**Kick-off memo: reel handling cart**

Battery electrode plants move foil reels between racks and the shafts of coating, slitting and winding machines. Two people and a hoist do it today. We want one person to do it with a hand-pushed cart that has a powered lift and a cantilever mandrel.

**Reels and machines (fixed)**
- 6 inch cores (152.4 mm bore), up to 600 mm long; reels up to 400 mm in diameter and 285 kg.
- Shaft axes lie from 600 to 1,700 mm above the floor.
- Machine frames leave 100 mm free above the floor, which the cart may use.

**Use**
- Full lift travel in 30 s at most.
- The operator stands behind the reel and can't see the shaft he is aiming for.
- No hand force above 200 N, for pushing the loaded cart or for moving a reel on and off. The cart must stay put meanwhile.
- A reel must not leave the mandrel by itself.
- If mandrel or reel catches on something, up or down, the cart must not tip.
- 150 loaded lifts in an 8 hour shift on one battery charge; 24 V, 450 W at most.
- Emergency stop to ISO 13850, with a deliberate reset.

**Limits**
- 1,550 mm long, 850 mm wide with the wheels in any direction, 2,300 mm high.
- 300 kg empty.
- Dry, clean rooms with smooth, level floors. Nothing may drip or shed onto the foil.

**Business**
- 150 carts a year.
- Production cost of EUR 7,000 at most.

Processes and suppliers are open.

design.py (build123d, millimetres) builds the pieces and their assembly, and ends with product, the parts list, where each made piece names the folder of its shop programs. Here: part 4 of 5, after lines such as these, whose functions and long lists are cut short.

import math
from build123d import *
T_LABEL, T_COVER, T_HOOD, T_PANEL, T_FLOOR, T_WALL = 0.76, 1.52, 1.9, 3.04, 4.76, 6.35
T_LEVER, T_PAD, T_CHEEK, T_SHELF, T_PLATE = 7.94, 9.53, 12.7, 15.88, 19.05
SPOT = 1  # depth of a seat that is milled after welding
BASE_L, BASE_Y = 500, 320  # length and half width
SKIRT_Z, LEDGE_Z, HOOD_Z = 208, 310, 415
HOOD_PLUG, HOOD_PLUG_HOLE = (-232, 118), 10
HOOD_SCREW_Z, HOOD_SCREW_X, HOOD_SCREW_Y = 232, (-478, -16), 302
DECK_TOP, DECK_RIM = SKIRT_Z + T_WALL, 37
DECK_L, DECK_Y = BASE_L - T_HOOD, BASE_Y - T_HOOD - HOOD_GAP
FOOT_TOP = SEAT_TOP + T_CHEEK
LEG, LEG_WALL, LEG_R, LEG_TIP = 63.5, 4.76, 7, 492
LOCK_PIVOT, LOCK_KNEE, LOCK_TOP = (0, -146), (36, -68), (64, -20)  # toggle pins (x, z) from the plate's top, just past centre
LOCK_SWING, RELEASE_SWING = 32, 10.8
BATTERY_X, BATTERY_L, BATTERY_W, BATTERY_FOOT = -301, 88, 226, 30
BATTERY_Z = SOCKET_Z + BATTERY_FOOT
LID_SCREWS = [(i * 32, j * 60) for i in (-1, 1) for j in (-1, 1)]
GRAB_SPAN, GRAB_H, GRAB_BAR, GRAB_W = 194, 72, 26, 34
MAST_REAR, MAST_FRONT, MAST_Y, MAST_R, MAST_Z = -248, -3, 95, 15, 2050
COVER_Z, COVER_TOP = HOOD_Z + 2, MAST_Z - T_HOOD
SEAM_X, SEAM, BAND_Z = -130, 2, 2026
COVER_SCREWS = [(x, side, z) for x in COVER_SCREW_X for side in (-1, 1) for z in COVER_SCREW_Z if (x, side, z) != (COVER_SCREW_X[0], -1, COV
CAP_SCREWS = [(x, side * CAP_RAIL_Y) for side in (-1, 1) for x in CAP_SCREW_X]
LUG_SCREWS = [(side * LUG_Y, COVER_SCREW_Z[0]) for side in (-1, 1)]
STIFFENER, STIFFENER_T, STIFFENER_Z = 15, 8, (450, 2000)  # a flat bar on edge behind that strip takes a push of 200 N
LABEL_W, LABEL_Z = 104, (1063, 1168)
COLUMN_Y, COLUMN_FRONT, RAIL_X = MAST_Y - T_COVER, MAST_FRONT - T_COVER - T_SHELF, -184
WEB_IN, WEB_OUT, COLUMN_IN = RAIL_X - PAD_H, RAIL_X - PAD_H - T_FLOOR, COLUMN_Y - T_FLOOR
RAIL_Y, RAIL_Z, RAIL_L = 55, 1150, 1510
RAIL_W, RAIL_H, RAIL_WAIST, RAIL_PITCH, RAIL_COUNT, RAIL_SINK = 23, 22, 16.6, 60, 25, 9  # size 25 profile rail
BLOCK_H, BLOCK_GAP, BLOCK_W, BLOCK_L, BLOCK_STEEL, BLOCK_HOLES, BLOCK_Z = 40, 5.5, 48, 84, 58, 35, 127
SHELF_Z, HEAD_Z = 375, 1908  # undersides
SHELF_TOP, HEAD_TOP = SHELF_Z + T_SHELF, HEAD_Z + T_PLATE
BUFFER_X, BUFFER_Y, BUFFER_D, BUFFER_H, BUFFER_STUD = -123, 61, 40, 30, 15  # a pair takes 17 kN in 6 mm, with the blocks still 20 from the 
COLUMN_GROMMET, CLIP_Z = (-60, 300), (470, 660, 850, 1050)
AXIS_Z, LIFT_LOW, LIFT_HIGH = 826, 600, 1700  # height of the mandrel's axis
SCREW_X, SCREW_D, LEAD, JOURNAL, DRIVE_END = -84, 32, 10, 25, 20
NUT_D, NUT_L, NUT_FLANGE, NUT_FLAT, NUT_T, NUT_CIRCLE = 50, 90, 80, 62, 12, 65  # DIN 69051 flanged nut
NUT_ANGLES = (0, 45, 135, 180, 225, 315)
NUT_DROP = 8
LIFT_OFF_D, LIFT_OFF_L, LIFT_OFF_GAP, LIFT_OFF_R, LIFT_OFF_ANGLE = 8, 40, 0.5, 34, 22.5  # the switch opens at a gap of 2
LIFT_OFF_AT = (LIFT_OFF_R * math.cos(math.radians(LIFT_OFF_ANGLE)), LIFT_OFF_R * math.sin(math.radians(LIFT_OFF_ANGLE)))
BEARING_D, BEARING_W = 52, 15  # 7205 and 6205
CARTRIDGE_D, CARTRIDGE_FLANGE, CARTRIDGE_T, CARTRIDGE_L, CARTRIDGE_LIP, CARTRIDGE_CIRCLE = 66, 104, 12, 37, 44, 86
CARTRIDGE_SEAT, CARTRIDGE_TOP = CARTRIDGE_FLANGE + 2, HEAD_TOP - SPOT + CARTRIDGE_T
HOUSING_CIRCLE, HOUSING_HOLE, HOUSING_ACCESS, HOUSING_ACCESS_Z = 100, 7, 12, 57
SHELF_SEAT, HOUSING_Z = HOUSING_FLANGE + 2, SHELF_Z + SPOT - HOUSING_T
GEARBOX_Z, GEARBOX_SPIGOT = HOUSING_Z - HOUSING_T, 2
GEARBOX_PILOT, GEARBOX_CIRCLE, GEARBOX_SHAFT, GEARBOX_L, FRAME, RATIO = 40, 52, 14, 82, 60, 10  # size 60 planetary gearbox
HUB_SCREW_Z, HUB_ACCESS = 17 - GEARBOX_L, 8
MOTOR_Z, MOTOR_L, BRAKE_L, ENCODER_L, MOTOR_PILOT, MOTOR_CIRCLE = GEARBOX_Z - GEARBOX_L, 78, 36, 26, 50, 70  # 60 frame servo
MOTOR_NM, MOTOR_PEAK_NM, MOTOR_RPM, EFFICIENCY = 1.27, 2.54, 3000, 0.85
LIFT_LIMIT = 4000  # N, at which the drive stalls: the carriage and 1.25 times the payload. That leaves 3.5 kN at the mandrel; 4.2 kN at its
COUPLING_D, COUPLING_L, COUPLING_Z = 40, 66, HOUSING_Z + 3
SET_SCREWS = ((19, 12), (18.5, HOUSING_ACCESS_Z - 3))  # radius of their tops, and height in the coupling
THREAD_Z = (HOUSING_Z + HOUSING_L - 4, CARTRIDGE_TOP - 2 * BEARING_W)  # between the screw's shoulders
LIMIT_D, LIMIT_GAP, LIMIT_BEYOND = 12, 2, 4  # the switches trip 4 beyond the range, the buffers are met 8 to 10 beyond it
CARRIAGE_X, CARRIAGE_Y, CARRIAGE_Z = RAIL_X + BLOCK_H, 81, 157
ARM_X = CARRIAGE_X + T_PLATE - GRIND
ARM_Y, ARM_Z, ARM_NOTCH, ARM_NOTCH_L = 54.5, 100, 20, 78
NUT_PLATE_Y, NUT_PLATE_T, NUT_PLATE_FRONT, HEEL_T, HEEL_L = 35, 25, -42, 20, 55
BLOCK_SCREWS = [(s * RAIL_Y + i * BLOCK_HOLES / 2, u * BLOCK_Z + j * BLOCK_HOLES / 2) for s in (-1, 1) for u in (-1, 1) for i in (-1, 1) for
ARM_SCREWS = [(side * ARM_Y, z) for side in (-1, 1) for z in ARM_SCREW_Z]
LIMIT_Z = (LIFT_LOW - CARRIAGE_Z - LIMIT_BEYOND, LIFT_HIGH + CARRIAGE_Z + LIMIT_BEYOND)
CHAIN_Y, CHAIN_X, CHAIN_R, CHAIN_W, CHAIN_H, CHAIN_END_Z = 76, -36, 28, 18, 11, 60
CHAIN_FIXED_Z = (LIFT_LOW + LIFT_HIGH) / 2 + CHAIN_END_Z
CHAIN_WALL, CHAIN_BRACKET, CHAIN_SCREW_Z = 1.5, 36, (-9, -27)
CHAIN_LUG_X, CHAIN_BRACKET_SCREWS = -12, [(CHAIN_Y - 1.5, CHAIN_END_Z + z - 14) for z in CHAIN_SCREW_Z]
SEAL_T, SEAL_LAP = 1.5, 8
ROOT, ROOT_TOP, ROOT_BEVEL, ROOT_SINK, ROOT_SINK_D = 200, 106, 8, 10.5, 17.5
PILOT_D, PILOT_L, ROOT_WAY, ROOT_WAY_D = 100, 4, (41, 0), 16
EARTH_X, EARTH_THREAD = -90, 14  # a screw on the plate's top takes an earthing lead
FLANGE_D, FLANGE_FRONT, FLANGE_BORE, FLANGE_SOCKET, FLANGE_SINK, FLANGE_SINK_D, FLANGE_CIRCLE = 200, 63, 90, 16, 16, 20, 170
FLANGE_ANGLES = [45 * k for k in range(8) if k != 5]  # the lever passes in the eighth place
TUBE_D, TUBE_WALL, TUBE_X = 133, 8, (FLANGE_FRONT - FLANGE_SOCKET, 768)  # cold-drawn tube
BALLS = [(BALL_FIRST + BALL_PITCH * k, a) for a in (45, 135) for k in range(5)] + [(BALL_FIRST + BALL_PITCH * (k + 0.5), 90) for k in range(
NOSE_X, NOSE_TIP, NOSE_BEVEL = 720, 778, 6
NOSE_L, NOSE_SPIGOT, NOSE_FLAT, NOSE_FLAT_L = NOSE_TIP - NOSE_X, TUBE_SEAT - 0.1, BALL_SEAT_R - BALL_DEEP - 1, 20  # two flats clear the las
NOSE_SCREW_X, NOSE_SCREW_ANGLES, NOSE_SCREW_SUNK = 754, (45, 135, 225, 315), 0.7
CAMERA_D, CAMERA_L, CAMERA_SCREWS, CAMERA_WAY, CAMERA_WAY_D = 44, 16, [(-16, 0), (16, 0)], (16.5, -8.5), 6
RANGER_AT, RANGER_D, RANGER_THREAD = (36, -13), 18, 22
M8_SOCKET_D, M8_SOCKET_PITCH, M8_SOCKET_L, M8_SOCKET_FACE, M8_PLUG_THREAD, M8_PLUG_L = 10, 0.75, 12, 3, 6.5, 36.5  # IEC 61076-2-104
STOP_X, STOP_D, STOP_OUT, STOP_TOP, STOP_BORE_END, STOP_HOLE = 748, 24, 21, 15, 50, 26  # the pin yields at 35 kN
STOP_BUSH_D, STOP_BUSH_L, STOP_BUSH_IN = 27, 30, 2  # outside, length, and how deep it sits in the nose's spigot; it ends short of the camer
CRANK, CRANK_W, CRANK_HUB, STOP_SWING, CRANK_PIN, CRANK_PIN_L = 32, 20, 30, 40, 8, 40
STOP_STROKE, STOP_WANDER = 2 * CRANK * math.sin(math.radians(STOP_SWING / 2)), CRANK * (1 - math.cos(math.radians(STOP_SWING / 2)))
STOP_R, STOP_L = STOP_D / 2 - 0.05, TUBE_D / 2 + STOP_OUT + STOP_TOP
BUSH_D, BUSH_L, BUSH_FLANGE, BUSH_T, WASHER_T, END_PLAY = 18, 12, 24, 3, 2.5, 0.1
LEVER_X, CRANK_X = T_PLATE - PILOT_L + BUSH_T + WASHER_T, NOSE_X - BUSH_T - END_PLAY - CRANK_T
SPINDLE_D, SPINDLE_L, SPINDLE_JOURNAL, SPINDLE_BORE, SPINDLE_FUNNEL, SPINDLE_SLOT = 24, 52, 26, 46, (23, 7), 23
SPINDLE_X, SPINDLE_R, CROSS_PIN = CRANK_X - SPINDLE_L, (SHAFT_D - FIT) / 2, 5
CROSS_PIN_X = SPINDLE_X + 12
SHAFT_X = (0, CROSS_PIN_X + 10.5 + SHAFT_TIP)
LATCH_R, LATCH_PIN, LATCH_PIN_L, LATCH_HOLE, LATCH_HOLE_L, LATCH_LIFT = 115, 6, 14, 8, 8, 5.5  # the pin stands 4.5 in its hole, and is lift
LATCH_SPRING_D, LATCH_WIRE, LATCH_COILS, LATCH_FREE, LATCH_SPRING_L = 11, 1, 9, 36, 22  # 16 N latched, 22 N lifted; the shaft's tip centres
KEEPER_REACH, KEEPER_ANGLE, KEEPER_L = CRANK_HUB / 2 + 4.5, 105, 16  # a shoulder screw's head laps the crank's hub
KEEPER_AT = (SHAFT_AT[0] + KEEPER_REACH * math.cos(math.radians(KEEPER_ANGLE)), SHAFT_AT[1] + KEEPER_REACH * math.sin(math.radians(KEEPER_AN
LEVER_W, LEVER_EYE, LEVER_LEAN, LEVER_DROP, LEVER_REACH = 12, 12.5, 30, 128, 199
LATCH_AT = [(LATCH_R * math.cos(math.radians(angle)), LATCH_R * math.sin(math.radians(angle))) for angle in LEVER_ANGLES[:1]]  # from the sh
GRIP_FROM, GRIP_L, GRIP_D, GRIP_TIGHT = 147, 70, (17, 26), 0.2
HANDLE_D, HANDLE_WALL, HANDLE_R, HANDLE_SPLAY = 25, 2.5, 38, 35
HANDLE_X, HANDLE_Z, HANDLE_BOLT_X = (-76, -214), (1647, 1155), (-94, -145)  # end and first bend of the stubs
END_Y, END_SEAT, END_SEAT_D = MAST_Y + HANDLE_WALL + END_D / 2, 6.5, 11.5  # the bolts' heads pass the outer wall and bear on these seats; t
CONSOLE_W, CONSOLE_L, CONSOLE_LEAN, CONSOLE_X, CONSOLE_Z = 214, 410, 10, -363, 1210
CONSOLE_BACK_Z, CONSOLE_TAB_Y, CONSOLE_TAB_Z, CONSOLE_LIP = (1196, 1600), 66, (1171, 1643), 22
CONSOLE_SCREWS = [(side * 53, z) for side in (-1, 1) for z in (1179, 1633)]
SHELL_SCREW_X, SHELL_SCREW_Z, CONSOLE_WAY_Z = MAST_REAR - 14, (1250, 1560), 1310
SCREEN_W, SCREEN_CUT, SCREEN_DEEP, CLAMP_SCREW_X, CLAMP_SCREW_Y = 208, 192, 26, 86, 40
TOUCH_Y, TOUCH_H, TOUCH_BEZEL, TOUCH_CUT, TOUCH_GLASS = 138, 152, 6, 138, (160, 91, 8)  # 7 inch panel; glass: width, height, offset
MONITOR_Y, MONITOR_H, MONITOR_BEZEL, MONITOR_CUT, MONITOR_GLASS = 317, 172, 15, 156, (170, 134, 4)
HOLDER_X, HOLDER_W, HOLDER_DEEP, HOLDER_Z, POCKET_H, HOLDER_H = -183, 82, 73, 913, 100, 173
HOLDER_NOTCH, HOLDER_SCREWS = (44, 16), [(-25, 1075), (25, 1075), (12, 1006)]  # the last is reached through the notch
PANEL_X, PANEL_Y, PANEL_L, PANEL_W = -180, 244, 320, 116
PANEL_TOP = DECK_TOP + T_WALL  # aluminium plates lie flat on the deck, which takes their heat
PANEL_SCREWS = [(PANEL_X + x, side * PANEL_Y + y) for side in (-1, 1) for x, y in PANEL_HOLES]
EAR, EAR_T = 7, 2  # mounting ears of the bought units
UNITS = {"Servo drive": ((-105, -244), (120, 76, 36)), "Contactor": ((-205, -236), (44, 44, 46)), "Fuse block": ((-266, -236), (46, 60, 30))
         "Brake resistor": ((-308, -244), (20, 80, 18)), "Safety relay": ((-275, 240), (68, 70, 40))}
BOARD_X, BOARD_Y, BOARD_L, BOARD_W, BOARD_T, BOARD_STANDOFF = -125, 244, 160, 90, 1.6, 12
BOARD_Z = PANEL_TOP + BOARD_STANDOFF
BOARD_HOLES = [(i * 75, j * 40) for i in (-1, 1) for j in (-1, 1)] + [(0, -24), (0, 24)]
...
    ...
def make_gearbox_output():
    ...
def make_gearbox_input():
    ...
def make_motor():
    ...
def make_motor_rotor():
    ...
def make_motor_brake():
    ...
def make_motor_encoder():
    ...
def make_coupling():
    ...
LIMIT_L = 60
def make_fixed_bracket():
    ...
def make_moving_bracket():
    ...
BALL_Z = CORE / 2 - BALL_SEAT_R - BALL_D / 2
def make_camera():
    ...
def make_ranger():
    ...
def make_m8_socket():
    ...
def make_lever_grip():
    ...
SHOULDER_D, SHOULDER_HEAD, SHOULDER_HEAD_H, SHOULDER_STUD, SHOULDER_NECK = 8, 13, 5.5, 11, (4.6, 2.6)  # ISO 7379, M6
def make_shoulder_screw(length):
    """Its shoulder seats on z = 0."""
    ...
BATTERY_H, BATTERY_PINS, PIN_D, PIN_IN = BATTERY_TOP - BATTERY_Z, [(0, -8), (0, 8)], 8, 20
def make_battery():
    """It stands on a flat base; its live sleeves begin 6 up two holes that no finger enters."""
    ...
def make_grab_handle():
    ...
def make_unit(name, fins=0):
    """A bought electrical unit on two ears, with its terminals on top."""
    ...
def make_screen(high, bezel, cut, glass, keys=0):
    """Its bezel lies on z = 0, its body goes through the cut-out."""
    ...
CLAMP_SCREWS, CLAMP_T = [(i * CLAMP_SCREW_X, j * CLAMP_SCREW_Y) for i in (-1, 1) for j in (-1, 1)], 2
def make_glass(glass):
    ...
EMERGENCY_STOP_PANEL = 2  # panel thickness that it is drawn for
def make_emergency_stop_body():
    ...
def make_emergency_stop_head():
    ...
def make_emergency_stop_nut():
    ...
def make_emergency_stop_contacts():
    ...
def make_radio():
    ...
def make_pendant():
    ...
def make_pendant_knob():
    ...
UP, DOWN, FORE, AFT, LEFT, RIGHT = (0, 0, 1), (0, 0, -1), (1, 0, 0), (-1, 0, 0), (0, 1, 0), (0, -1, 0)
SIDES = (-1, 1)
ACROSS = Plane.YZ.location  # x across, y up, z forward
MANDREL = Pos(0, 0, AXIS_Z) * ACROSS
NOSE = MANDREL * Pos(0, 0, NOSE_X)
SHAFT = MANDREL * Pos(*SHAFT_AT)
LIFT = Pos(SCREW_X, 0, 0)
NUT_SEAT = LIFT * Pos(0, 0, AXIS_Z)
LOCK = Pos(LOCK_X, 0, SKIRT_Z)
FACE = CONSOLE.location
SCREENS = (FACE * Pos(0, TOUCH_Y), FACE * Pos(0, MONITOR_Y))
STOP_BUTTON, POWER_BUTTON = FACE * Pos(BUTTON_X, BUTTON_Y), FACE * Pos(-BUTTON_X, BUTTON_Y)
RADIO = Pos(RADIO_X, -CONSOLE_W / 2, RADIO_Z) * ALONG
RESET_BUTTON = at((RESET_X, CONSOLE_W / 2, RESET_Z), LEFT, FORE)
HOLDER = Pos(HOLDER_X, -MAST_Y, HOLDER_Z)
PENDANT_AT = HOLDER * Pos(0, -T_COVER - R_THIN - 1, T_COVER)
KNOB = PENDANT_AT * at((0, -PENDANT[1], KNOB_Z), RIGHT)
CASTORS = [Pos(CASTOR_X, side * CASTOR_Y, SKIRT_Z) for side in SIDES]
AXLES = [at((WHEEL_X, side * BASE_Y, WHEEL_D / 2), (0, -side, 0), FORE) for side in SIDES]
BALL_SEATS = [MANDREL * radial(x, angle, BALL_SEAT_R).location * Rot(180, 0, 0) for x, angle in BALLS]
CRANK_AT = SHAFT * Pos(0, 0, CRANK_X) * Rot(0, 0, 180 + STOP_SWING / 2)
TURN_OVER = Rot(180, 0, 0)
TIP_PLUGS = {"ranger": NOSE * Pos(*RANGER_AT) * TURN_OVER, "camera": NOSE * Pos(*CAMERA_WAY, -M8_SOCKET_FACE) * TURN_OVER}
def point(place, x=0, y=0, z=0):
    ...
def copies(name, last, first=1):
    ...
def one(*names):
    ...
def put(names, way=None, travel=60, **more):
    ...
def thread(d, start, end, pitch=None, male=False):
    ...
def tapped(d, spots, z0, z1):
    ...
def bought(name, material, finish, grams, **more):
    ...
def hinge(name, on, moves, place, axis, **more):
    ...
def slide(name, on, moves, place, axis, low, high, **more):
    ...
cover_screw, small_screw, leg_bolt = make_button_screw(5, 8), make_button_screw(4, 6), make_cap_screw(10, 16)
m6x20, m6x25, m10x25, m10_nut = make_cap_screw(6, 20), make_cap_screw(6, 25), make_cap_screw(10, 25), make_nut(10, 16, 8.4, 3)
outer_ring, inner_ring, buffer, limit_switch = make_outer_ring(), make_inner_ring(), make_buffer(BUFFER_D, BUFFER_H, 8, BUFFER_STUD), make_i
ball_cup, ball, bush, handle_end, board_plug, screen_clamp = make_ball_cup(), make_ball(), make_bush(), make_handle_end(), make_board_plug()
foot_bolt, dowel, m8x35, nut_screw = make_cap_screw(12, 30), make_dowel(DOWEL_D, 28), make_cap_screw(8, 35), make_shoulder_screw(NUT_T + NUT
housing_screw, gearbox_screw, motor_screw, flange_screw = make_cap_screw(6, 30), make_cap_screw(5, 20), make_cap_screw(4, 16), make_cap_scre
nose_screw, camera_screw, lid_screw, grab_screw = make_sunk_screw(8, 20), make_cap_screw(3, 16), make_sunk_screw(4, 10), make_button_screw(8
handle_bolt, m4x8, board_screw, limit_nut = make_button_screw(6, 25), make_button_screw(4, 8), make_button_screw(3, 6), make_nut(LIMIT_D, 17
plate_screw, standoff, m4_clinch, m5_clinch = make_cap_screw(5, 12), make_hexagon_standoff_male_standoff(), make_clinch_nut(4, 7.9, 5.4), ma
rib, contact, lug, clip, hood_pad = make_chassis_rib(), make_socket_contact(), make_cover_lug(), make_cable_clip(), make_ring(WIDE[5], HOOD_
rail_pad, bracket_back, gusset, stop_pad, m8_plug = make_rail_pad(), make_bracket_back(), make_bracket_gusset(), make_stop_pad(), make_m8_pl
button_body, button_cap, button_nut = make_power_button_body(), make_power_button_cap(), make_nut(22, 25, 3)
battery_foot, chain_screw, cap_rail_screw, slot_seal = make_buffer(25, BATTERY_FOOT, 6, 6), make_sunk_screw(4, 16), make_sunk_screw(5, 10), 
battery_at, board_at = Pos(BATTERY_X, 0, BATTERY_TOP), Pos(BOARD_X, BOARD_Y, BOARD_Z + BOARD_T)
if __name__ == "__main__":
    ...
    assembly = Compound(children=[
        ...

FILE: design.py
        *[MANDREL * Pos(y, z, ARM_X) * m6x25 for y, z in BLOCK_SCREWS],  # Block screw
        LIFT * Pos(0, 0, THREAD_Z[0]) * make_ball_screw(),  # Ball screw-1
        NUT_SEAT * make_ball_nut(),  # Ball nut-1
        NUT_SEAT * Pos(0, 0, -NUT_T) * make_safety_nut(),  # Safety nut-1
        *[NUT_SEAT * at((x, y, 0), DOWN) * nut_screw for x, y in circle_of(NUT_CIRCLE, NUT_ANGLES)],  # Nut screw
        LIFT * Pos(0, 0, HEAD_TOP - SPOT) * make_bearing_cartridge(),  # Bearing cartridge-1
        *[LIFT * Pos(0, 0, THREAD_Z[1] + k * BEARING_W) * outer_ring for k in range(2)],  # Thrust bearing outer ring
        *[LIFT * Pos(0, 0, THREAD_Z[1] + k * BEARING_W) * inner_ring for k in range(2)],  # Thrust bearing inner ring
        LIFT * Pos(0, 0, CARTRIDGE_TOP) * make_shaft_nut(),  # Shaft nut-1
        LIFT * Pos(0, 0, CARTRIDGE_TOP) * make_bearing_cap(),  # Bearing cap-1
        *[LIFT * Pos(x, y, CARTRIDGE_TOP + T_WALL) * m8x35 for x, y in circle_of(CARTRIDGE_CIRCLE)],  # Cartridge screw
        LIFT * Pos(0, 0, THREAD_Z[0] - BEARING_W) * outer_ring,  # Floating bearing outer ring-1
        LIFT * Pos(0, 0, THREAD_Z[0] - BEARING_W) * inner_ring,  # Floating bearing inner ring-1
        LIFT * Pos(0, 0, THREAD_Z[0] - BEARING_W - 1.25) * make_circlip(23.9, 30, 1.2, 3),  # Screw circlip-1
        LIFT * at((DRIVE_END / 2 - KEY_DEEP, 0, THREAD_Z[0] + KEY_Z), FORE, UP) * make_parallel_key_key(),  # Screw key-1
        LIFT * Pos(0, 0, HOUSING_Z) * make_coupling_housing(),  # Coupling housing-1
        LIFT * Pos(0, 0, COUPLING_Z) * make_coupling(),  # Coupling-1
        LIFT * at((SET_SCREWS[0][0], 0, COUPLING_Z + SET_SCREWS[0][1]), FORE) * make_set_screw(5, 10),  # Lower set screw-1
        LIFT * at((SET_SCREWS[1][0], 0, COUPLING_Z + SET_SCREWS[1][1]), FORE) * make_set_screw(5, 6),  # Upper set screw-1
        LIFT * at((0, -GEARBOX_SHAFT / 2 - 4, GEARBOX_Z + HUB_SCREW_Z), RIGHT) * make_set_screw(4, 4),  # Hub screw-1
        LIFT * Pos(0, 0, GEARBOX_Z) * make_gearbox_plate(),  # Gearbox plate-1
        *[LIFT * at((x, y, GEARBOX_Z), DOWN) * housing_screw for x, y in circle_of(HOUSING_CIRCLE)],  # Housing screw
        LIFT * Pos(0, 0, GEARBOX_Z) * make_gearbox(),  # Gearbox-1
        LIFT * Pos(0, 0, GEARBOX_Z) * make_gearbox_output(),  # Gearbox output-1
        LIFT * Pos(0, 0, GEARBOX_Z) * make_gearbox_input(),  # Gearbox input-1
        *[LIFT * Pos(x, y, HOUSING_Z + GEARBOX_SPIGOT) * gearbox_screw for x, y in circle_of(GEARBOX_CIRCLE)],  # Gearbox screw
        LIFT * Pos(0, 0, MOTOR_Z) * make_motor(),  # Lift motor-1
        LIFT * Pos(0, 0, MOTOR_Z) * make_motor_rotor(),  # Motor rotor-1
        LIFT * Pos(0, 0, MOTOR_Z) * make_motor_brake(),  # Motor brake-1
        LIFT * Pos(0, 0, MOTOR_Z) * make_motor_encoder(),  # Motor encoder-1
        *[LIFT * at((x, y, MOTOR_Z - 7), DOWN) * motor_screw for x, y in circle_of(MOTOR_CIRCLE)],  # Motor screw
        *[at((BUFFER_X, side * BUFFER_Y, z), toward) * buffer for z, toward in ((SHELF_TOP, UP), (HEAD_Z, DOWN)) for side in SIDES],  # Buffer
        *[at((CARRIAGE_X - LIMIT_GAP, 0, z), FORE) * limit_switch for z in LIMIT_Z],  # Limit switch
        *[at((WEB_IN, 0, z), FORE) * limit_nut for z in LIMIT_Z],  # Limit switch nut
        Pos(CHAIN_X, CHAIN_Y, CHAIN_FIXED_Z) * make_fixed_bracket(),  # Fixed chain bracket-1
        *[at((CHAIN_X + CHAIN_LUG_X, COLUMN_Y, CHAIN_FIXED_Z + z), LEFT) * chain_screw for z in CHAIN_SCREW_Z],  # Chain screw
        Pos(CHAIN_X - 2 * CHAIN_R, CHAIN_Y, AXIS_Z + CHAIN_END_Z) * make_moving_bracket(),  # Moving chain bracket-1
        *[MANDREL * Pos(y, z, ARM_X + 4) * motor_screw for y, z in CHAIN_BRACKET_SCREWS],  # Chain bracket screw
        MANDREL * make_root_plate(),  # Root plate-1
        *[MANDREL * Pos(y, z, T_PLATE - ROOT_SINK) * m10x25 for y, z in ARM_SCREWS],  # Root screw
        Pos(T_PLATE / 2, EARTH_X, AXIS_Z + ROOT_TOP) * make_cap_screw(8, 10),  # Earthing screw-1
        MANDREL * Pos(0, 0, T_PLATE) * make_mandrel_flange(),  # Mandrel flange-1
        *[MANDREL * Pos(y, z, FLANGE_FRONT - FLANGE_SINK) * flange_screw for y, z in circle_of(FLANGE_CIRCLE, FLANGE_ANGLES)],  # Flange screw
        MANDREL * Pos(0, 0, TUBE_X[0]) * make_mandrel_tube(),  # Mandrel tube-1
        *[place * ball_cup for place in BALL_SEATS],  # Ball unit
        *[place * Pos(0, 0, BALL_Z) * ball for place in BALL_SEATS],  # Ball
        NOSE * make_nose(),  # Nose-1
        NOSE * radial(STOP_X - NOSE_X, 270, NOSE_SPIGOT / 2 - STOP_BUSH_IN).location * make_ring(STOP_D, STOP_BUSH_D + 0.04, STOP_BUSH_L),  # Stop bush-1
        *[MANDREL * radial(NOSE_SCREW_X, angle, TUBE_D / 2 - NOSE_SCREW_SUNK).location * TURN_OVER * nose_screw for angle in NOSE_SCREW_ANGLES],  # Nose screw
        NOSE * Pos(0, 0, NOSE_L - CAMERA_L) * make_camera(),  # Camera-1
        *[NOSE * Pos(y, z, NOSE_L - 6) * camera_screw for y, z in CAMERA_SCREWS],  # Camera screw
        NOSE * Pos(*RANGER_AT, NOSE_L) * make_ranger(),  # Distance sensor-1
        NOSE * Pos(*CAMERA_WAY) * TURN_OVER * make_m8_socket(),  # Camera socket-1
        *[place * m8_plug for place in TIP_PLUGS.values()],  # Tip plug
        SHAFT * Pos(0, 0, T_PLATE - PILOT_L) * bush,  # Bush-1
        SHAFT * Pos(0, 0, NOSE_X) * TURN_OVER * bush,  # Bush-2
        SHAFT * Pos(0, 0, LEVER_X - WASHER_T) * make_ring(13, 24, WASHER_T),  # Thrust washer-1
        SHAFT * Pos(0, 0, SHAFT_X[0]) * make_stop_shaft(),  # Stop shaft-1
        SHAFT * Pos(0, 0, LEVER_X) * make_stop_lever(),  # Stop lever-1
        SHAFT * Pos(*LATCH_AT[0], LEVER_X + T_LEVER - LATCH_PIN_L) * make_dowel(LATCH_PIN, LATCH_PIN_L),  # Latch pin-1
        at(point(SHAFT, -GRIP_FROM, -LEVER_DROP, LEVER_X + T_LEVER / 2), RIGHT, FORE) * make_lever_grip(),  # Lever grip-1
        at(point(SHAFT, -SPINDLE_D / 2, 0, CROSS_PIN_X), LEFT) * make_dowel(CROSS_PIN, SPINDLE_D),  # Cross pin-1
        SHAFT * Pos(0, 0, SPINDLE_X) * make_crank_spindle(),  # Crank spindle-1
        SHAFT * Pos(0, 0, SPINDLE_X + SPINDLE_BORE - LATCH_SPRING_L) * make_latch_spring(),  # Latch spring-1
        NOSE * Pos(*KEEPER_AT) * TURN_OVER * make_shoulder_screw(KEEPER_L),  # Crank keeper-1
        CRANK_AT * make_stop_crank(),  # Stop crank-1
        CRANK_AT * Pos(CRANK, 0) * make_dowel(CRANK_PIN, CRANK_PIN_L),  # Crank pin-1
        Pos(STOP_X, 0, AXIS_Z + STOP_TOP - STOP_L) * make_stop_pin(),  # Stop pin-1
        Pos(STOP_X, 0, AXIS_Z + STOP_TOP) * make_stop_spring(),  # Stop spring-1
        Pos(PANEL_X, -PANEL_Y, DECK_TOP) * make_power_plate(),  # Power plate-1
        Pos(PANEL_X, PANEL_Y, DECK_TOP) * make_control_plate(),  # Control plate-1
        *[Pos(x, y, PANEL_TOP) * plate_screw for x, y in PANEL_SCREWS],  # Plate screw
        Pos(*UNITS["Servo drive"][0], PANEL_TOP) * make_unit("Servo drive", 12),  # Servo drive-1
        Pos(*UNITS["Contactor"][0], PANEL_TOP) * make_unit("Contactor"),  # Contactor-1
        Pos(*UNITS["Fuse block"][0], PANEL_TOP) * make_unit("Fuse block"),  # Fuse block-1
        Pos(*UNITS["Brake resistor"][0], PANEL_TOP) * make_unit("Brake resistor"),  # Brake resistor-1
        Pos(*UNITS["Safety relay"][0], PANEL_TOP) * make_unit("Safety relay"),  # Safety relay-1
        *[Pos(x, y, PANEL_TOP + EAR_T) * m4x8 for name in UNITS for x, y in ears(name)],  # Unit screw
        *[Pos(BOARD_X + x, BOARD_Y + y, PANEL_TOP) * standoff for x, y in BOARD_HOLES],  # Board standoff
        Pos(BOARD_X, BOARD_Y, BOARD_Z) * make_control_board(),  # Control board-1
        *[board_at * Pos(x, y) * board_screw for x, y in BOARD_HOLES],  # Board screw
        *[board_at * Pos(x, y) * board_plug for x, y in PLUGS.values()],  # Board plug
        Pos(0, 0, SKIRT_Z) * make_hood_back(),  # Hood back-1
        Pos(*HOOD_PLUG, HOOD_Z) * make_blanking_plug(),  # Hood plug-1
        *[at((x, side * DECK_Y, HOOD_SCREW_Z), (0, side, 0)) * hood_pad for side in SIDES for x in HOOD_SCREW_X],  # Hood pad
        Pos(0, 0, SKIRT_Z) * make_right_hood_side(),  # Right hood side-1
        Pos(0, 0, SKIRT_Z) * make_left_hood_side(),  # Left hood side-1
        *[at((x, side * BASE_Y, HOOD_SCREW_Z), (0, side, 0)) * cover_screw for side in SIDES for x in HOOD_SCREW_X],  # Hood screw
        *[at((-BASE_L, side * HOOD_SCREW_Y, HOOD_SCREW_Z), AFT) * cover_screw for side in SIDES],  # Hood screw
        Pos(BATTERY_X, 0, BATTERY_Z) * make_battery(),  # Battery-1
        battery_at * make_battery_lid(),  # Battery lid-1
        *[battery_at * Pos(x, y, T_PANEL) * lid_screw for x, y in LID_SCREWS],  # Lid screw
        battery_at * Pos(0, 0, T_PANEL) * make_grab_handle(),  # Grab handle-1
        *[battery_at * at((0, side * GRAB_SPAN / 2, 0), DOWN) * grab_screw for side in SIDES],  # Grab screw
        Pos(0, 0, COVER_Z) * make_rear_cover(),  # Rear cover-1
        Pos(0, 0, COVER_Z) * make_front_cover(),  # Front cover-1
        *[at((x, side * MAST_Y, z), (0, side, 0)) * cover_screw for x, side, z in COVER_SCREWS],  # Cover screw
        *[at((MAST_FRONT, y, z), FORE) * cover_screw for y, z in LUG_SCREWS],  # Lug screw
        Pos(MAST_FRONT - T_COVER - STIFFENER / 2, 0, STIFFENER_Z[0]) * make_cover_stiffener(),  # Cover stiffener-1
        *[Pos(MAST_FRONT - T_COVER, side * ARM_Y, 0) * lip * slot_seal for side in SIDES for lip in (Pos(-SEAL_T, 0, 0) * ACROSS, FACING_BACK.location)],  # Slot seal
        Pos(0, 0, BAND_Z) * make_cap_band(),  # Cap band-1
        Pos(0, 0, COVER_TOP) * make_cap_lid(),  # Cap lid-1
        *[Pos(x, y, MAST_Z) * cover_screw for x, y in CAP_SCREWS],  # Cap screw
        Pos(MAST_REAR, 0, LABEL_Z[0]) * FACING_BACK.location * make_warning_plate(),  # Warning plate-1
        *[at((MAST_REAR + T_COVER, y, z), FORE) * m5_clinch for y, z in CONSOLE_SCREWS],  # Console nut
        Pos(MAST_REAR, 0, CONSOLE_WAY_Z) * ACROSS * make_grommet(T_COVER, 1.2),  # Console grommet-1
        Pos(HANDLE_X[0], -MAST_Y - HANDLE_D / 2, HANDLE_Z[1]) * make_right_handle(),  # Right handle-1
        Pos(HANDLE_X[0], MAST_Y + HANDLE_D / 2, HANDLE_Z[1]) * make_left_handle(),  # Left handle-1
        *[at((x, side * (END_Y + END_SEAT), z), (0, side, 0)) * handle_bolt for side in SIDES for x in HANDLE_BOLT_X for z in HANDLE_Z],  # Handle bolt
        *[at((HANDLE_X[0], side * END_Y, z), FORE, (0, side, 0)) * handle_end for side in SIDES for z in HANDLE_Z],  # Handle end
        Pos(MAST_REAR, 0, CONSOLE_TAB_Z[0]) * FACING_BACK.location * make_console_back(),  # Console back-1
        *[at((MAST_REAR - T_COVER, y, z), AFT) * cover_screw for y, z in CONSOLE_SCREWS],  # Console screw
        *[at((SHELL_SCREW_X, side * (CONSOLE_W / 2 - 2 * T_COVER), z), (0, -side, 0)) * m4_clinch for side in SIDES for z in SHELL_SCREW_Z],  # Shell nut
        FACE * make_console_shell(),  # Console shell-1
        *[at((SHELL_SCREW_X, side * CONSOLE_W / 2, z), (0, side, 0)) * small_screw for side in SIDES for z in SHELL_SCREW_Z],  # Shell screw
        SCREENS[0] * make_screen(TOUCH_H, TOUCH_BEZEL, TOUCH_CUT, TOUCH_GLASS),  # Touch panel-1
        SCREENS[0] * Pos(0, TOUCH_GLASS[2], TOUCH_BEZEL - 2) * make_glass(TOUCH_GLASS),  # Touch panel glass-1
        SCREENS[1] * make_screen(MONITOR_H, MONITOR_BEZEL, MONITOR_CUT, MONITOR_GLASS, 7),  # Monitor-1
        SCREENS[1] * Pos(0, MONITOR_GLASS[2], MONITOR_BEZEL - 2) * make_glass(MONITOR_GLASS),  # Monitor glass-1
        *[place * Rot(0, 0, turn) * screen_clamp for place in SCREENS for turn in (0, 180)],  # Screen clamp
        *[place * at((x, y, -SCREEN_DEEP - CLAMP_T), DOWN) * m4x8 for place in SCREENS for x, y in CLAMP_SCREWS],  # Clamp screw
        STOP_BUTTON * make_emergency_stop_body(),  # Stop button-1
        STOP_BUTTON * make_emergency_stop_head(),  # Stop button head-1
        STOP_BUTTON * Pos(0, 0, EMERGENCY_STOP_PANEL - T_COVER) * make_emergency_stop_nut(),  # Stop button nut-1
        STOP_BUTTON * make_emergency_stop_contacts(),  # Stop button contacts-1
        POWER_BUTTON * button_body,  # Power button-1
        POWER_BUTTON * button_cap,  # Power button cap-1
        POWER_BUTTON * Pos(0, 0, -T_COVER - 3) * button_nut,  # Power button nut-1
        RESET_BUTTON * button_body,  # Reset button-1
        RESET_BUTTON * button_cap,  # Reset button cap-1
        RESET_BUTTON * Pos(0, 0, -T_COVER - 3) * button_nut,  # Reset button nut-1
        RADIO * make_radio(),  # Radio receiver-1
        RADIO * Pos(0, 0, -T_COVER - 2.8) * make_nut(12, 15, 2.8),  # Radio nut-1
        HOLDER * make_holder_back(),  # Holder back-1
        HOLDER * make_holder_pocket(),  # Holder pocket-1
        at((HOLDER_X + HOLDER_SCREWS[0][0], T_COVER - MAST_Y, HOLDER_SCREWS[0][1]), LEFT) * m4_clinch,  # Holder nut-1

        *[at((HOLDER_X + x, -MAST_Y - T_COVER, z), RIGHT) * m4x8 for x, z in HOLDER_SCREWS],  # Holder screw
        PENDANT_AT * make_pendant(),  # Pendant-1
        KNOB * make_pendant_knob(),  # Pendant knob-1
    ])

    S235, S355, DC01, ALU = "mild steel S235", "structural steel S355", "steel DC01", "aluminium 6061-T6"
    SLATE, BLACK, WHITE, GREY, ZINC = "#363c4b paint", "#232324 paint", "#f2f2f2 paint", "#646c70 paint", "zinc steel"
    PAYLOAD = 285  # kg
    FORCE = RATIO * EFFICIENCY * 2000 * math.pi / LEAD  # N on the carriage for each N m of the motor
    RAIL_SET = f"profile rail and carriage 25, standard, {RAIL_L} long, 26.5 kN"
    SCREW_SET = f"ball screw and nut 32 x 10 with safety nut, thread {THREAD_L:.0f} long, 47.1 kN"
    GEARBOX = "planetary gearbox size 60, 10:1, 15 N m, 30 N m peak"
    MOTOR = "servo motor 24 V 400 W, 60 frame, 1.27 N m, 3000 rpm, with 1.5 N m spring brake and multi-turn absolute encoder"
    THRUST, FLOATING = "angular contact ball bearing 7205 B, 25 x 52 x 15, sealed", "ball bearing 6205-2RS, 25 x 52 x 15"
    CASTOR, WHEEL = "swivel castor, top plate 140 x 110, 160 x 48 polyurethane, 208 high, 300 kg", "load roller 80 x 50, Vulkollan on cast iron, bore 12, ball-bearing, 350 kg"
    FLOOR_LOCK = "pedal floor lock with toggle, release lever and return spring; sprung rubber pad, 214 extended, 600 N at 208"
    SOCKET = "blind-mating battery connector with two unequal guide posts, 2 poles, 75 A"
    BALL_UNIT = "ball transfer unit 19, body 28, collar 31, solid hardened cup, 150 kg"
    RESET = "stainless push button for a 22 mm hole, momentary, 1 NO, 24 V 1 A"
    TOUCH, MONITOR = "7 inch touch panel 24 V 8 W, RS-485", "8 inch camera monitor 24 V 8 W"
    E_STOP, BUTTON = "emergency stop button 22 mm, 40 mm head, twist release, 2 NC", "stainless on-off button for a 22 mm hole, latching, 24 V 5 A"
    PENDANT_NAME, LIMIT = "radio pendant 2.4 GHz with four keys, speed knob and its own cell", "inductive limit switch M12 x 1, 4 mm, normally closed, 24 V 0.2 W"
    SHOULDER_THREADS = [thread(6, (0, 0, -SHOULDER_NECK[1]), (0, 0, -SHOULDER_STUD), male=True)]
    # The screws of legs, mast, lift, mandrel and handles go in with medium thread lock
    SCREWS = {"Leg bolt": "ISO4762 M10x16", "Castor bolt": "ISO4762 M10x25", "Castor nut": "ISO7040 M10", "Socket screw": "ISO7380 M4x8", "Foot bolt": "ISO4762 M12x30",
              "Foot dowel": "ISO2338 8x28", "Rail screw": "ISO4762 M6x20", "Block screw": "ISO4762 M6x25", "Nut plate screw": "ISO4762 M8x35", "Cartridge screw": "ISO4762 M8x35",
              "Housing screw": "ISO4762 M6x30", "Gearbox screw": "ISO4762 M5x20", "Motor screw": "ISO4762 M4x16", "Bracket screw": "ISO4762 M8x20", "Root screw": "ISO4762 M10x25",
              "Flange screw": "ISO4762 M12x45", "Nose screw": "ISO10642 M8x20", "Camera screw": "ISO4762 M3x16", "Thrust washer": "ISO7089 M12",
              "Bracket dowel": "ISO2338 8x20", "Nut plate dowel": "ISO2338 8x20", "Cross pin": "ISO2338 5x24", "Earthing screw": "ISO4762 M8x10", "Cap rail screw": "ISO10642 M5x10",
              "Plate screw": "ISO4762 M5x12", "Unit screw": "ISO7380 M4x8", "Board screw": "ISO7380 M3x6", "Lid screw": "ISO10642 M4x10",
              "Grab screw": "ISO7380 M8x16", "Console nut": "CLINCH M5", "Shell nut": "CLINCH M4", "Holder nut": "CLINCH M4", "Clamp screw": "ISO7380 M4x8", "Axle clip": "DIN6799 9"}
    BLACK_SCREWS = {"Hood screw": "ISO7380 M5x8", "Cover screw": "ISO7380 M5x8", "Lug screw": "ISO7380 M5x8", "Hatch screw": "ISO7380 M5x8", "Wall screw": "ISO7380 M5x8",
                    "Handle bolt": "ISO7380 M6x25", "Holder screw": "ISO7380 M4x8"}
    SCREWS |= {"Cap screw": "ISO7380 M5x8", "Console screw": "ISO7380 M5x8", "Shell screw": "ISO7380 M4x6",
               "Lower set screw": "ISO4026 M5x10", "Upper set screw": "ISO4026 M5x6", "Hub screw": "ISO4026 M4x4", "Chain screw": "ISO10642 M4x16", "Chain bracket screw": "ISO4762 M4x16"}
    MADE = {(S235, SLATE): ("Deck", "Mast seat", "Rear wall", "Front wall", "Cheek", "Chassis rib", "Side panel", "Chassis floor", "Battery well", "Well floor"),
            (DC01, SLATE): ("Hood front", "Hood back", "Right hood side", "Left hood side", "Battery lid", "Service hatch"),
            (S235, BLACK): ("Leg", "Wheel fork", "Leg heel", "Leg toe", "Right handle", "Left handle", "Handle end", "Carriage plate", "Carriage arm", "Stop pad", "Root plate"),
            (S235, "#b9bcbf paint"): ("Column", "Column box", "Rail pad", "Mast foot", "Drive shelf", "Head plate", "Bracket back", "Bracket gusset", "Cap rail", "Cover lug"),
            (S235, WHITE): ("Cover stiffener",),
            (S235, GREY): ("Mandrel flange", "Mandrel tube"),
            (S235, "blackened steel"): ("Bearing cap", "Nut plate"),
            (S355, "blackened steel"): ("Stop shaft", "Stop lever", "Stop crank", "Crank spindle"),
            ("steel C45", "blackened steel"): ("Bearing cartridge", "Axle", "Wheel spacer"),
            (ALU, "aluminium"): ("Coupling housing", "Gearbox plate"),
            (ALU, "#4a4f52 anodised aluminium"): ("Nose",),
            ("alloy steel 42CrMo4", "nickel"): ("Stop pin",),
            ("spring steel", "steel"): ("Stop spring", "Latch spring"),
            (DC01, WHITE): ("Rear cover", "Front cover", "Cap band", "Cap lid", "Console shell", "Console back"),
            (DC01, BLACK): ("Holder back", "Holder pocket"),
            ("aluminium 5052-H32", "aluminium"): ("Warning plate", "Power plate", "Control plate"),
            ("FR4", "green"): ("Control board",)}
    pieces = {name: {"folder": name.lower().replace(" ", "_"), "material": material, "finish": finish} for (material, finish), names in MADE.items() for name in names}
    pieces |= {name: {"bought": size} for name, size in SCREWS.items()}
    pieces |= {name: {"bought": size, "finish": "blackened steel"} for name, size in BLACK_SCREWS.items()}
    pieces |= {
        "Front wheel": bought(WHEEL, "cast iron", "#2c2c2c plastic", 760),
        "Wheel bearings": bought(WHEEL, "bearing steel", "steel", 92),
        "Castor plate": bought(CASTOR, ZINC, BLACK, 900),
        "Castor fork": bought(CASTOR, ZINC, BLACK, 1150),
        "Castor wheel": bought(CASTOR, "polyurethane", "#2c2c2c plastic", 950),
        "Floor lock": bought(FLOOR_LOCK, ZINC, "#55595b paint", 1100),
        "Floor lock pad": bought(FLOOR_LOCK, ZINC, ZINC, 1000),
        "Floor lock pedal": bought(FLOOR_LOCK, ZINC, ZINC, 640),
        "Floor lock release": bought(FLOOR_LOCK, ZINC, ZINC, 270),
        "Floor lock link": bought(FLOOR_LOCK, ZINC, ZINC, 100),
        "Floor lock spring": bought(FLOOR_LOCK, "spring steel", "steel", 10),
        "Battery socket": bought(SOCKET, "pa6", "red plastic", 78),
        "Socket contact": bought(SOCKET, "copper", "silver", 30),
        "Battery foot": bought("rubber stop 25 x 30, M6 stud cut to 6", "rubber", "black rubber", 25, threads=[thread(6, (0, 0, 0), (0, 0, -6), male=True)]),
        "Battery": bought("lithium iron phosphate battery pack 25.6 V 40 Ah, with protection board, thermistor and recessed sleeves", "aluminium", "#2b3f66 paint", 9500,
                          threads=tapped(4, LID_SCREWS, BATTERY_H, BATTERY_H - 10)),
        "Grab handle": bought("bridge handle 194, two M8", "aluminium", "#8d969b paint", 420, threads=tapped(8, [(0, side * GRAB_SPAN / 2) for side in SIDES], 0, 18)),
        "Grommet": bought("rubber grommet for a 30 mm hole, 30 x 23, 6.4 mm panel", "rubber", "black rubber", 4),
        "Console grommet": bought("rubber grommet for a 30 mm hole, 30 x 23, 1.5 mm panel", "rubber", "black rubber", 4),
        "Column grommet": bought("rubber grommet for a 30 mm hole, 30 x 23, 4.8 mm panel", "rubber", "black rubber", 4),
        "Box grommet": bought("rubber grommet for a 24 mm hole, 24 x 18, 3 mm panel", "rubber", "black rubber", 2),
        "Hood pad": bought("self-adhesive rubber washer 6.5 x 18 x 1.5", "rubber EPDM", "black rubber", 0.4),
        "Hood plug": bought("domed rubber blanking plug for a 10 mm hole, 2 mm panel", "rubber", "black rubber", 1.5),
        "Cable clip": bought("self-adhesive stand-off cable clip, base 19 x 19", "pa6", "black plastic", 2),
        "Rail": bought(RAIL_SET, "bearing steel", "ground steel", 4850),
        "Rail block": bought(RAIL_SET, "bearing steel", "ground steel", 510, threads=tapped(6, BLOCK_THREADS, BLOCK_H, BLOCK_H - 8)),
        "Ball screw": bought(SCREW_SET, "bearing steel", "bright steel", 8600,
                             threads=[thread(SCREW_D, (0, 0, 0), (0, 0, THREAD_L), LEAD, True), thread(JOURNAL, (0, 0, THREAD_L + 2 * BEARING_W - 1), (0, 0, THREAD_L + TOP_JOURNAL), 1.5, True)]),
        "Ball nut": bought(SCREW_SET, "bearing steel", "grey steel", 900, threads=[thread(SCREW_D, (0, 0, 6 - NUT_T), (0, 0, NUT_L - NUT_T), LEAD)]),
        "Safety nut": bought(SCREW_SET, "phosphor bronze", "bronze", 260),
        "Nut screw": bought("shoulder screw 8 x 20, M6, ISO 7379, 12.9", "alloy steel 12.9", "blackened steel", 15.1, threads=SHOULDER_THREADS),
        "Lift-off switch": bought("inductive switch M8 x 1, 2 mm, flush, normally open, 24 V 0.2 W", "stainless steel 304", "stainless steel", 12,
                                  threads=[thread(LIFT_OFF_D, (0, 0, 0), (0, 0, -LIFT_OFF_L), 1, True)]),
        "Lift-off switch nut": bought("hex lock nut M8x1, 13 across flats, 4 high", "brass", "nickel", 3, threads=[thread(LIFT_OFF_D, (0, 0, 0), (0, 0, 4), 1)]),
        "Thrust bearing outer ring": bought(THRUST, "bearing steel", "steel", 90),
        "Thrust bearing inner ring": bought(THRUST, "bearing steel", "steel", 42),
        "Floating bearing outer ring": bought(FLOATING, "bearing steel", "steel", 88),
        "Floating bearing inner ring": bought(FLOATING, "bearing steel", "steel", 42),
        "Shaft nut": bought("slotted lock nut KM5, M25 x 1.5, self-locking", "steel", "blackened steel", 28, threads=[thread(JOURNAL, (0, 0, 0), (0, 0, 7), 1.5)]),
        "Screw circlip": bought("shaft circlip DIN 471 25 x 1.2, groove 23.9 x 1.3", "spring steel", "blackened steel", 2, flexible=True),
        "Screw key": bought("parallel key DIN6885 A 6 x 6 x 20, steel C45", "steel C45", "steel", 5),
        "Coupling": bought("jaw coupling 40 x 66, keyed hubs 14 and 20 with set screws, 17 N m, 34 N m peak", "aluminium", "aluminium", 170,
                           threads=[thread(5, (COUPLING_D / 2, 0, z), (r, 0, z)) for r, (_, z) in zip((9.3, 12.8), SET_SCREWS)]),
        "Gearbox": bought(GEARBOX, "steel", "#3c3f42 paint", 750, threads=tapped(5, circle_of(GEARBOX_CIRCLE), 0, -10) + tapped(4, circle_of(MOTOR_CIRCLE), -GEARBOX_L, 12 - GEARBOX_L)),
        "Gearbox output": bought(GEARBOX, "steel", "steel", 220),
        "Gearbox input": bought(GEARBOX, "steel", "steel", 80, threads=[thread(4, (0, -12, HUB_SCREW_Z), (0, -7, HUB_SCREW_Z))]),
        "Lift motor": bought(MOTOR, "aluminium", "black paint", 850),
        "Motor rotor": bought(MOTOR, "steel", "steel", 400),
        "Motor brake": bought(MOTOR, "steel", "grey paint", 450),
        "Motor encoder": bought(MOTOR, "pa6", "red plastic", 90),
        "Buffer": bought("polyurethane buffer 40 x 30, 90 Shore A, 12 kN, M8 stud", "TPU", "black rubber", 70, threads=[thread(8, (0, 0, 0), (0, 0, -BUFFER_STUD), male=True)]),
        "Limit switch": bought(LIMIT, "brass", "nickel", 30, threads=[thread(LIMIT_D, (0, 0, 0), (0, 0, -LIMIT_L), 1, True)]),
        "Limit switch nut": bought("hex lock nut M12x1, 17 across flats, 4 high", "brass", "nickel", 4, threads=[thread(LIMIT_D, (0, 0, 0), (0, 0, 4), 1)]),
        "Fixed chain bracket": bought("side-fixing end bracket for an energy chain 11 x 18", "pa6", "black plastic", 10, threads=[thread(4, (CHAIN_LUG_X, COLUMN_IN - CHAIN_Y, z), (CHAIN_LUG_X, 0, z)) for z in CHAIN_SCREW_Z]),
        "Moving chain bracket": bought("raised end bracket for an energy chain 11 x 18", "pa6", "black plastic", 8),
        "Slot seal": bought("self-adhesive lip seal 21 x 1.5, cut to length", "rubber EPDM", "black rubber", 50),
        "Ball unit": bought(BALL_UNIT, "bearing steel", "blackened steel", 62),
        "Ball": bought(BALL_UNIT, "bearing steel", "blackened steel", 28),
        "Camera": bought("alignment camera 24 V 2 W, round, 44 x 16, with a short plug-in lead", "aluminium", "black plastic", 45),
        "Camera socket": bought("circular connector M8 A, 4 poles, panel, front mount, with leads, 30 V, 3 A", "brass", "nickel", 7,
                                threads=[thread(M8_SOCKET_D, (0, 0, 0), (0, 0, -M8_SOCKET_L), M8_SOCKET_PITCH, True), thread(8, (0, 0, M8_SOCKET_FACE), (0, 0, M8_SOCKET_FACE - M8_PLUG_THREAD - 1), 1)]),
        "Tip plug": bought("circular cable plug M8 A, 4 poles, straight, 30 V, 3 A", "pa6", "black plastic", 6, threads=[thread(8, (0, 0, 0), (0, 0, -M8_PLUG_THREAD), 1, True)]),
        "Distance sensor": bought("laser distance sensor M18 x 1, 24 V 1 W, RS-485, with M8 socket", "brass", "nickel", 50,
                                  threads=[thread(RANGER_D, (0, 0, 0), (0, 0, 2 - RANGER_THREAD), 1, True), thread(8, (0, 0, -NOSE_L), (0, 0, M8_PLUG_THREAD + 1 - NOSE_L), 1)]),
        "Bush": bought("flanged sintered bush 12 x 18 x 12, flange 24 x 3", "sintered bronze", "bronze", 15),
        "Stop bush": bought("dry-running bush 24 x 27 x 30, steel back, PTFE on sintered bronze", "steel", "bronze", 26),
        "Lever grip": bought("tapered push-on grip 70 long, for flat bar 12 x 8", "TPE", "black rubber", 30),
        "Crank pin": bought("hardened dowel pin 8 m6 x 40, steel, ISO 8734", "hardened steel", "ground steel", 15.7),
        "Latch pin": bought("hardened dowel pin 6 m6 x 14, steel, ISO 8734", "hardened steel", "ground steel", 3.1),
        "Crank keeper": bought("shoulder screw 8 x 16, M6, ISO 7379, 12.9", "alloy steel 12.9", "blackened steel", 13.5, threads=SHOULDER_THREADS),
        "Board standoff": bought("male-female hexagon standoff M3 x 12 + 6, 5.5 across flats, brass", "brass", "brass", 2.67,
                                 threads=[thread(3, (0, 0, -0.75), (0, 0, -6), male=True), thread(3, (0, 0, BOARD_STANDOFF), (0, 0, BOARD_STANDOFF - 6))]),
        "Servo drive": bought(f"servo drive 24 V, 25 A, 50 A peak, torque limit set to {LIFT_LIMIT / FORCE:.2f} N m, with safe torque off, enable, overtravel and down-inhibit inputs, "
                              "brake output and brake chopper", "aluminium", "black paint", 480),
        "Contactor": bought("DC contactor 24 V coil 3 W, 50 A", "pa6", "#d8d8d0 plastic", 190),
        "Fuse block": bought("fuse block with negative bar, fuses 40 A and 5 A, 32 V", "pa6", "black plastic", 110),
        "Brake resistor": bought("brake resistor 3 ohm 100 W, aluminium case, with thermal cut-out", "aluminium", "aluminium", 90),
        "Safety relay": bought("two-channel safety relay 24 V 2 W, three contacts, monitored reset", "pa6", "yellow plastic", 210),
        "Board plug": bought("plug-in terminal block, 4 poles, 3.81 pitch, 8 A, coded to fit its own upright header only", "pa6", "green plastic", 5),
        "Touch panel": bought(TOUCH, "ABS", "#3b3b3c plastic", 520, threads=tapped(4, CLAMP_SCREWS, -SCREEN_DEEP, 8 - SCREEN_DEEP)),
        "Touch panel glass": bought(TOUCH, "glass", "#a3b8d4 plastic", 45),
        "Monitor": bought(MONITOR, "ABS", "#3b3b3c plastic", 800, threads=tapped(4, CLAMP_SCREWS, -SCREEN_DEEP, 8 - SCREEN_DEEP)),
        "Monitor glass": bought(MONITOR, "glass", "#a3b8d4 plastic", 70),
        "Screen clamp": bought("panel clamp for screens, 96 long", ZINC, ZINC, 60),
        "Stop button": bought(E_STOP, "pa6", "black plastic", 14, threads=[thread(22, (0, 0, -13), (0, 0, -0.5), 1.5, True)]),
        "Stop button head": bought(E_STOP, "pa6", "#e02a2a plastic", 14),
        "Stop button nut": bought(E_STOP, "pa6", "grey plastic", 4, threads=[thread(22, (0, 0, -8), (0, 0, -2), 1.5)]),
        "Stop button contacts": bought(E_STOP, "pa6", "grey plastic", 28),
        "Power button": bought(BUTTON, "stainless steel 304", "stainless steel", 29, threads=[thread(22, (0, 0, 0), (0, 0, -16), 1, True)]),
        "Power button cap": bought(BUTTON, "stainless steel 304", "#55585a paint", 5),
        "Power button nut": bought(BUTTON, "brass", "nickel", 5, threads=[thread(22, (0, 0, 0), (0, 0, 3), 1)]),
        "Reset button": bought(RESET, "stainless steel 304", "stainless steel", 29, threads=[thread(22, (0, 0, 0), (0, 0, -16), 1, True)]),
        "Reset button cap": bought(RESET, "stainless steel 304", "#2a5fb0 paint", 5),
        "Reset button nut": bought(RESET, "brass", "nickel", 5, threads=[thread(22, (0, 0, 0), (0, 0, 3), 1)]),
        "Radio receiver": bought("radio receiver 2.4 GHz, 24 V 0.5 W, RS-485, with a fail-safe contact for the enable key, M12 barrel", "ABS", "black plastic", 25, threads=[thread(12, (0, 0, 0), (0, 0, -10), 1.5, True)]),
        "Radio nut": bought("hex lock nut M12x1.5, 15 across flats, 2.8 high", "brass", "nickel", 2, threads=[thread(12, (0, 0, 0), (0, 0, 2.8), 1.5)]),
        "Pendant": bought(PENDANT_NAME, "ABS", "#ececec plastic", 240),
        "Pendant knob": bought(PENDANT_NAME, "ABS", "black plastic", 6),
    }
    pieces["Column"]["threads"] = [thread(LIMIT_D, (WEB_OUT, 0, z - FOOT_TOP), (WEB_IN, 0, z - FOOT_TOP), 1) for z in LIMIT_Z]
    pieces["Nut plate"]["threads"] = [thread(LIFT_OFF_D, (*LIFT_OFF_AT, 0), (*LIFT_OFF_AT, NUT_PLATE_T), 1)]
    pieces["Nose"]["threads"] = [thread(RANGER_D, (*RANGER_AT, NOSE_L), (*RANGER_AT, NOSE_L - RANGER_THREAD), 1),
                                 thread(M8_SOCKET_D, (*CAMERA_WAY, 0), (*CAMERA_WAY, M8_SOCKET_L + 1), M8_SOCKET_PITCH)]

    def joined(how, first, *others):
        return [[other, first, how] for other in others]

    # MIG fillets on plate and tube; the hood's and holder's corners are TIG welded and dressed; the crank is welded on its arm's side, clear of the keeper
    joins = [
        *joined("weld", "Deck-1", *one("Mast seat", "Rear wall", "Front wall", "Battery well", "Hood front"), *copies("Cheek", 2)),
        *joined("weld", "Rear wall-1", *copies("Cheek", 2), *copies("Side panel", 2), *one("Chassis floor", "Battery well", "Well floor")),
        *joined("weld", "Front wall-1", *copies("Cheek", 2), *copies("Side panel", 2), *one("Chassis floor", "Hood front")),
        *[[rib, plate, "weld"] for rib in copies("Chassis rib", 2) for plate in one("Deck", "Rear wall", "Front wall")],
        *joined("weld", "Chassis floor-1", *copies("Cheek", 2)), ["Well floor-1", "Battery well-1", "weld"],
        *[[f"{a}-{k}", f"{b}-{k}", "weld"] for k in (1, 2) for a, b in (("Leg heel", "Leg"), ("Wheel fork", "Leg"), ("Leg toe", "Wheel fork"))],
        *joined("weld", "Column-1", *one("Mast foot", "Column box"), *copies("Rail pad", 2)), ["Column box-1", "Mast foot-1", "weld"],
        *joined("weld", "Drive shelf-1", "Bracket back-1", *copies("Bracket gusset", 2), *copies("Cover lug", 2)), *joined("weld", "Bracket back-1", *copies("Bracket gusset", 2)),
        *joined("weld", "Head plate-1", "Bracket back-2", *copies("Bracket gusset", 4, 3)), *joined("weld", "Bracket back-2", *copies("Bracket gusset", 4, 3)),
        ["Cover stiffener-1", "Front cover-1", "weld"],
        *joined("weld", "Carriage plate-1", *copies("Carriage arm", 2), *copies("Stop pad", 4)), *joined("press", "Carriage plate-1", *copies("Nut plate dowel", 2)),
        ["Mandrel tube-1", "Mandrel flange-1", "weld"], ["Stop lever-1", "Stop shaft-1", "weld"], ["Stop crank-1", "Crank spindle-1", "weld"],
        *joined("weld", "Hood back-1", *one("Right hood side", "Left hood side")), ["Cap band-1", "Cap lid-1", "weld"], ["Holder pocket-1", "Holder back-1", "weld"],
        *joined("press", "Mast seat-1", *copies("Foot dowel", 2)), *[[f"Bracket dowel-{k}", f"Rail pad-{2 - k % 2}", "press"] for k in range(1, 5)], ["Cross pin-1", "Stop shaft-1", "press"],
        *joined("glue", "Mandrel tube-1", *copies("Ball unit", len(BALLS))),  # retaining compound, which lets go when warmed
        ["Bush-1", "Root plate-1", "press"], ["Bush-2", "Nose-1", "press"], ["Stop bush-1", "Nose-1", "press"], ["Crank pin-1", "Stop crank-1", "press"], *joined("press", "Stop lever-1", *one("Lever grip", "Latch pin")),
        ["Safety nut-1", "Ball nut-1", "press"],  # sold as one, on a spigot with a drive pin
        *joined("press", "Rear cover-1", *copies("Console nut", 4), "Holder nut-1"), *joined("press", "Console back-1", *copies("Shell nut", 4)),
        *joined("solder", "Control board-1", *copies("Board plug", len(PLUGS))),  # only the header is soldered, and its plug pulls off
        ["Touch panel glass-1", "Touch panel-1", "glue"], ["Monitor glass-1", "Monitor-1", "glue"], *joined("glue", "Front cover-1", *copies("Slot seal", 4)),
        *joined("glue", "Column-1", *copies("Cable clip", len(CLIP_Z))), *joined("glue", "Deck-1", *copies("Hood pad", 4)),
        ["Warning plate-1", "Rear cover-1", "glue"], ["Pendant-1", "Holder back-1", "rests"], *[["Battery-1", foot, "rests"] for foot in copies("Battery foot", 2)],
    ]

    balls = range(1, len(BALLS) + 1)
    bodies = {
        "frame": [],
        "carriage": [*one("Carriage plate", "Nut plate", "Lift-off switch", "Lift-off switch nut", "Root plate", "Mandrel flange", "Mandrel tube", "Nose", "Camera", "Distance sensor", "Moving chain bracket"),
                     *one("Earthing screw", "Camera socket", "Crank keeper", "Stop bush"), *copies("Tip plug", 2), *copies("Stop pad", 4), *copies("Nut plate screw", 4), *copies("Nut plate dowel", 2),
                     *copies("Rail block", 4), *copies("Carriage arm", 2), *copies("Block screw", 16), *copies("Nut screw", 6), *copies("Root screw", 8), *copies("Flange screw", 7),
                     *copies("Ball unit", len(BALLS)), *copies("Nose screw", 4), *copies("Camera screw", 2), *copies("Bush", 2), *copies("Chain bracket screw", 2)],
        "screw": [*one("Ball screw", "Shaft nut", "Floating bearing inner ring", "Screw circlip", "Screw key", "Coupling", "Lower set screw", "Upper set screw", "Gearbox output"), *copies("Thrust bearing inner ring", 2)],
        "rotor": one("Motor rotor", "Gearbox input", "Hub screw"), "nut": one("Ball nut", "Safety nut"),
        "crank": one("Crank spindle", "Stop crank", "Crank pin"),
        "lever": one("Stop shaft", "Stop lever", "Lever grip", "Latch pin", "Thrust washer", "Cross pin", "Latch spring"),
        "stop": one("Stop pin", "Stop spring"), "knob": one("Pendant knob"),
        "pad": one("Floor lock pad", "Floor lock spring"), "pedal": one("Floor lock pedal"), "release": one("Floor lock release"), "link": one("Floor lock link"),
        "stop head": one("Stop button head"), "power cap": one("Power button cap"), "reset cap": one("Reset button cap"),
        **{f"{side} {body}": [f"{piece}-{k}"] for k, side in ((1, "right"), (2, "left")) for body, piece in (("wheel", "Front wheel"), ("fork", "Castor fork"), ("castor wheel", "Castor wheel"))},
        **{f"ball {k}": [f"Ball-{k}"] for k in balls},
    }

    def lock_pin(pin):
        return list(point(LOCK, pin[0], 0, pin[1]))

    joints = [
        slide("lift", "frame", "nut", NUT_SEAT.position, UP, LIFT_LOW - AXIS_Z, LIFT_HIGH - AXIS_Z),
        slide("lift-off", "nut", "carriage", (CARRIAGE_X, 0, AXIS_Z), UP, 0, NUT_DROP, holds_by="load"),  # the carriage runs on its rails, and rests on the nut
        hinge("lift screw", "frame", "screw", (SCREW_X, 0, THREAD_Z[1]), UP),
        hinge("lift motor", "frame", "rotor", (SCREW_X, 0, MOTOR_Z), UP),
        hinge("stop lever", "carriage", "crank", point(SHAFT, z=CRANK_X), AFT, range=[0, STOP_SWING], after={"lever latch": LATCH_LIFT}, holds_by=one("Latch pin", "Root plate")),
        slide("lever latch", "crank", "lever", point(SHAFT, z=LEVER_X), FORE, 0, LATCH_LIFT),
        slide("retaining stop", "carriage", "stop", (STOP_X, 0, AXIS_Z), UP, 0, STOP_STROKE),
        hinge("floor lock", "pad", "pedal", lock_pin(LOCK_PIVOT), LEFT, range=[0, LOCK_SWING]),
        slide("lock pad", "frame", "pad", LOCK.position, UP, -0.2, LOCK_LIFT),
        hinge("lock release", "pedal", "release", lock_pin(LOCK_KNEE), RIGHT, range=[0, RELEASE_SWING]),
        hinge("lock link", "frame", "link", lock_pin(LOCK_TOP), RIGHT, range=[0, 40]),
        slide("stop button", "frame", "stop head", STOP_BUTTON.position, -CONSOLE.z_dir, 0, 5, holds_by=one("Stop button", "Stop button head")),
        slide("power button", "frame", "power cap", POWER_BUTTON.position, -CONSOLE.z_dir, 0, 3, holds_by=one("Power button", "Power button cap")),
        slide("reset button", "frame", "reset cap", RESET_BUTTON.position, RIGHT, 0, 3, holds_by=one("Reset button", "Reset button cap")),
        hinge("speed knob", "frame", "knob", KNOB.position, RIGHT, holds_by=one("Pendant", "Pendant knob")),
        *[joint for side, castor, place in zip(("right", "left"), CASTORS, AXLES) for joint in (
            hinge(f"{side} wheel", "frame", f"{side} wheel", point(place, z=LEG / 2), LEFT),
            hinge(f"{side} swivel", "frame", f"{side} fork", castor.position, UP),
            hinge(f"{side} castor wheel", f"{side} fork", f"{side} castor wheel", point(castor, CASTOR_AXLE[0], 0, CASTOR_AXLE[1]), LEFT))],
        *[hinge(f"ball {k}", "carriage", f"ball {k}", point(seat, z=BALL_Z), seat.y_axis.direction) for k, seat in zip(balls, BALL_SEATS)],
    ]

    def sideways(name, count, travel=40):
        """Screws that go in from the right, then as many from the left."""
        return [put(copies(name, count), RIGHT, travel), put(copies(name, 2 * count, count + 1), LEFT, travel)]

    def leg_steps(k, side, name):
        out = (0, side, 0)
        return [{"group": name, "steps": [
            put(f"Leg-{k}"), put(f"Wheel fork-{k}", FORE), put(f"Leg heel-{k}", AFT), put(f"Leg toe-{k}", FORE), put([f"Front wheel-{k}", f"Wheel bearings-{k}"], DOWN, 100),
            put(copies("Wheel spacer", 2 * k, 2 * k - 1), DOWN), put(f"Axle-{k}", out, 80), put(f"Axle clip-{k}", FORE, 25)]},
            put(f"@{name}", out, 80), put(copies("Leg bolt", 4 * k, 4 * k - 3), out, 90)]

    def outward(place):
        return place.z_axis.direction

    # Service: with the battery out, the hood slides aft and bares the electrics. After a fault of the drive, the load is wound down onto the buffers
    # by the hexagon under the cap; then the jaw coupling pulls apart, and motor and gearbox come out through the hatch. Rails and screw are greased
    # through the cover's slots. The nose comes out of the tube with stop pin, camera and distance sensor, and their leads have slack to unplug it.
    FRONT, BACK = CONSOLE.z_dir, -CONSOLE.z_dir
    order = [
        put("Deck-1"), put("Mast seat-1", UP), put("Rear wall-1", AFT, 300), put(copies("Chassis rib", 2), FORE, 260), put("Cheek-1", RIGHT, 100), put("Cheek-2", LEFT, 100), put("Front wall-1", FORE),
        put("Side panel-1", RIGHT), put("Side panel-2", LEFT), put("Chassis floor-1", DOWN, 20), put("Battery well-1", AFT, 280), put("Well floor-1", DOWN, 20), put("Hood front-1", FORE),
        *leg_steps(1, -1, "right leg"), *leg_steps(2, 1, "left leg"),
        put(one("Castor plate", "Castor fork", "Castor wheel"), RIGHT, 150), put(["Castor plate-2", "Castor fork-2", "Castor wheel-2"], LEFT, 150),
        put(one("Floor lock", "Floor lock pad", "Floor lock pedal", "Floor lock release", "Floor lock link", "Floor lock spring"), AFT, 160),
        put(copies("Castor bolt", 12), UP, 70),
        *[put(f"Castor nut-{k}", path=[[0, 0, -16], [0, 25 * (-1) ** k, 0], [0, 0, -220]]) for k in range(1, 13)],
        put("Grommet-1", AFT, 20), put("Grommet-2", UP, 20), put(["Battery socket-1", *copies("Socket contact", 2)], UP, 220), put(copies("Socket screw", 2), UP, 220), put(copies("Battery foot", 2), UP, 220),
        put(copies("Foot dowel", 2), UP),
        {"group": "mast", "steps": [
            put("Column-1"), put(copies("Rail pad", 2), FORE, 200), put("Column box-1", AFT), put("Mast foot-1", DOWN),
            put(copies("Rail", 2), FORE, 200), put(copies("Rail screw", 2 * RAIL_COUNT), FORE, 200),
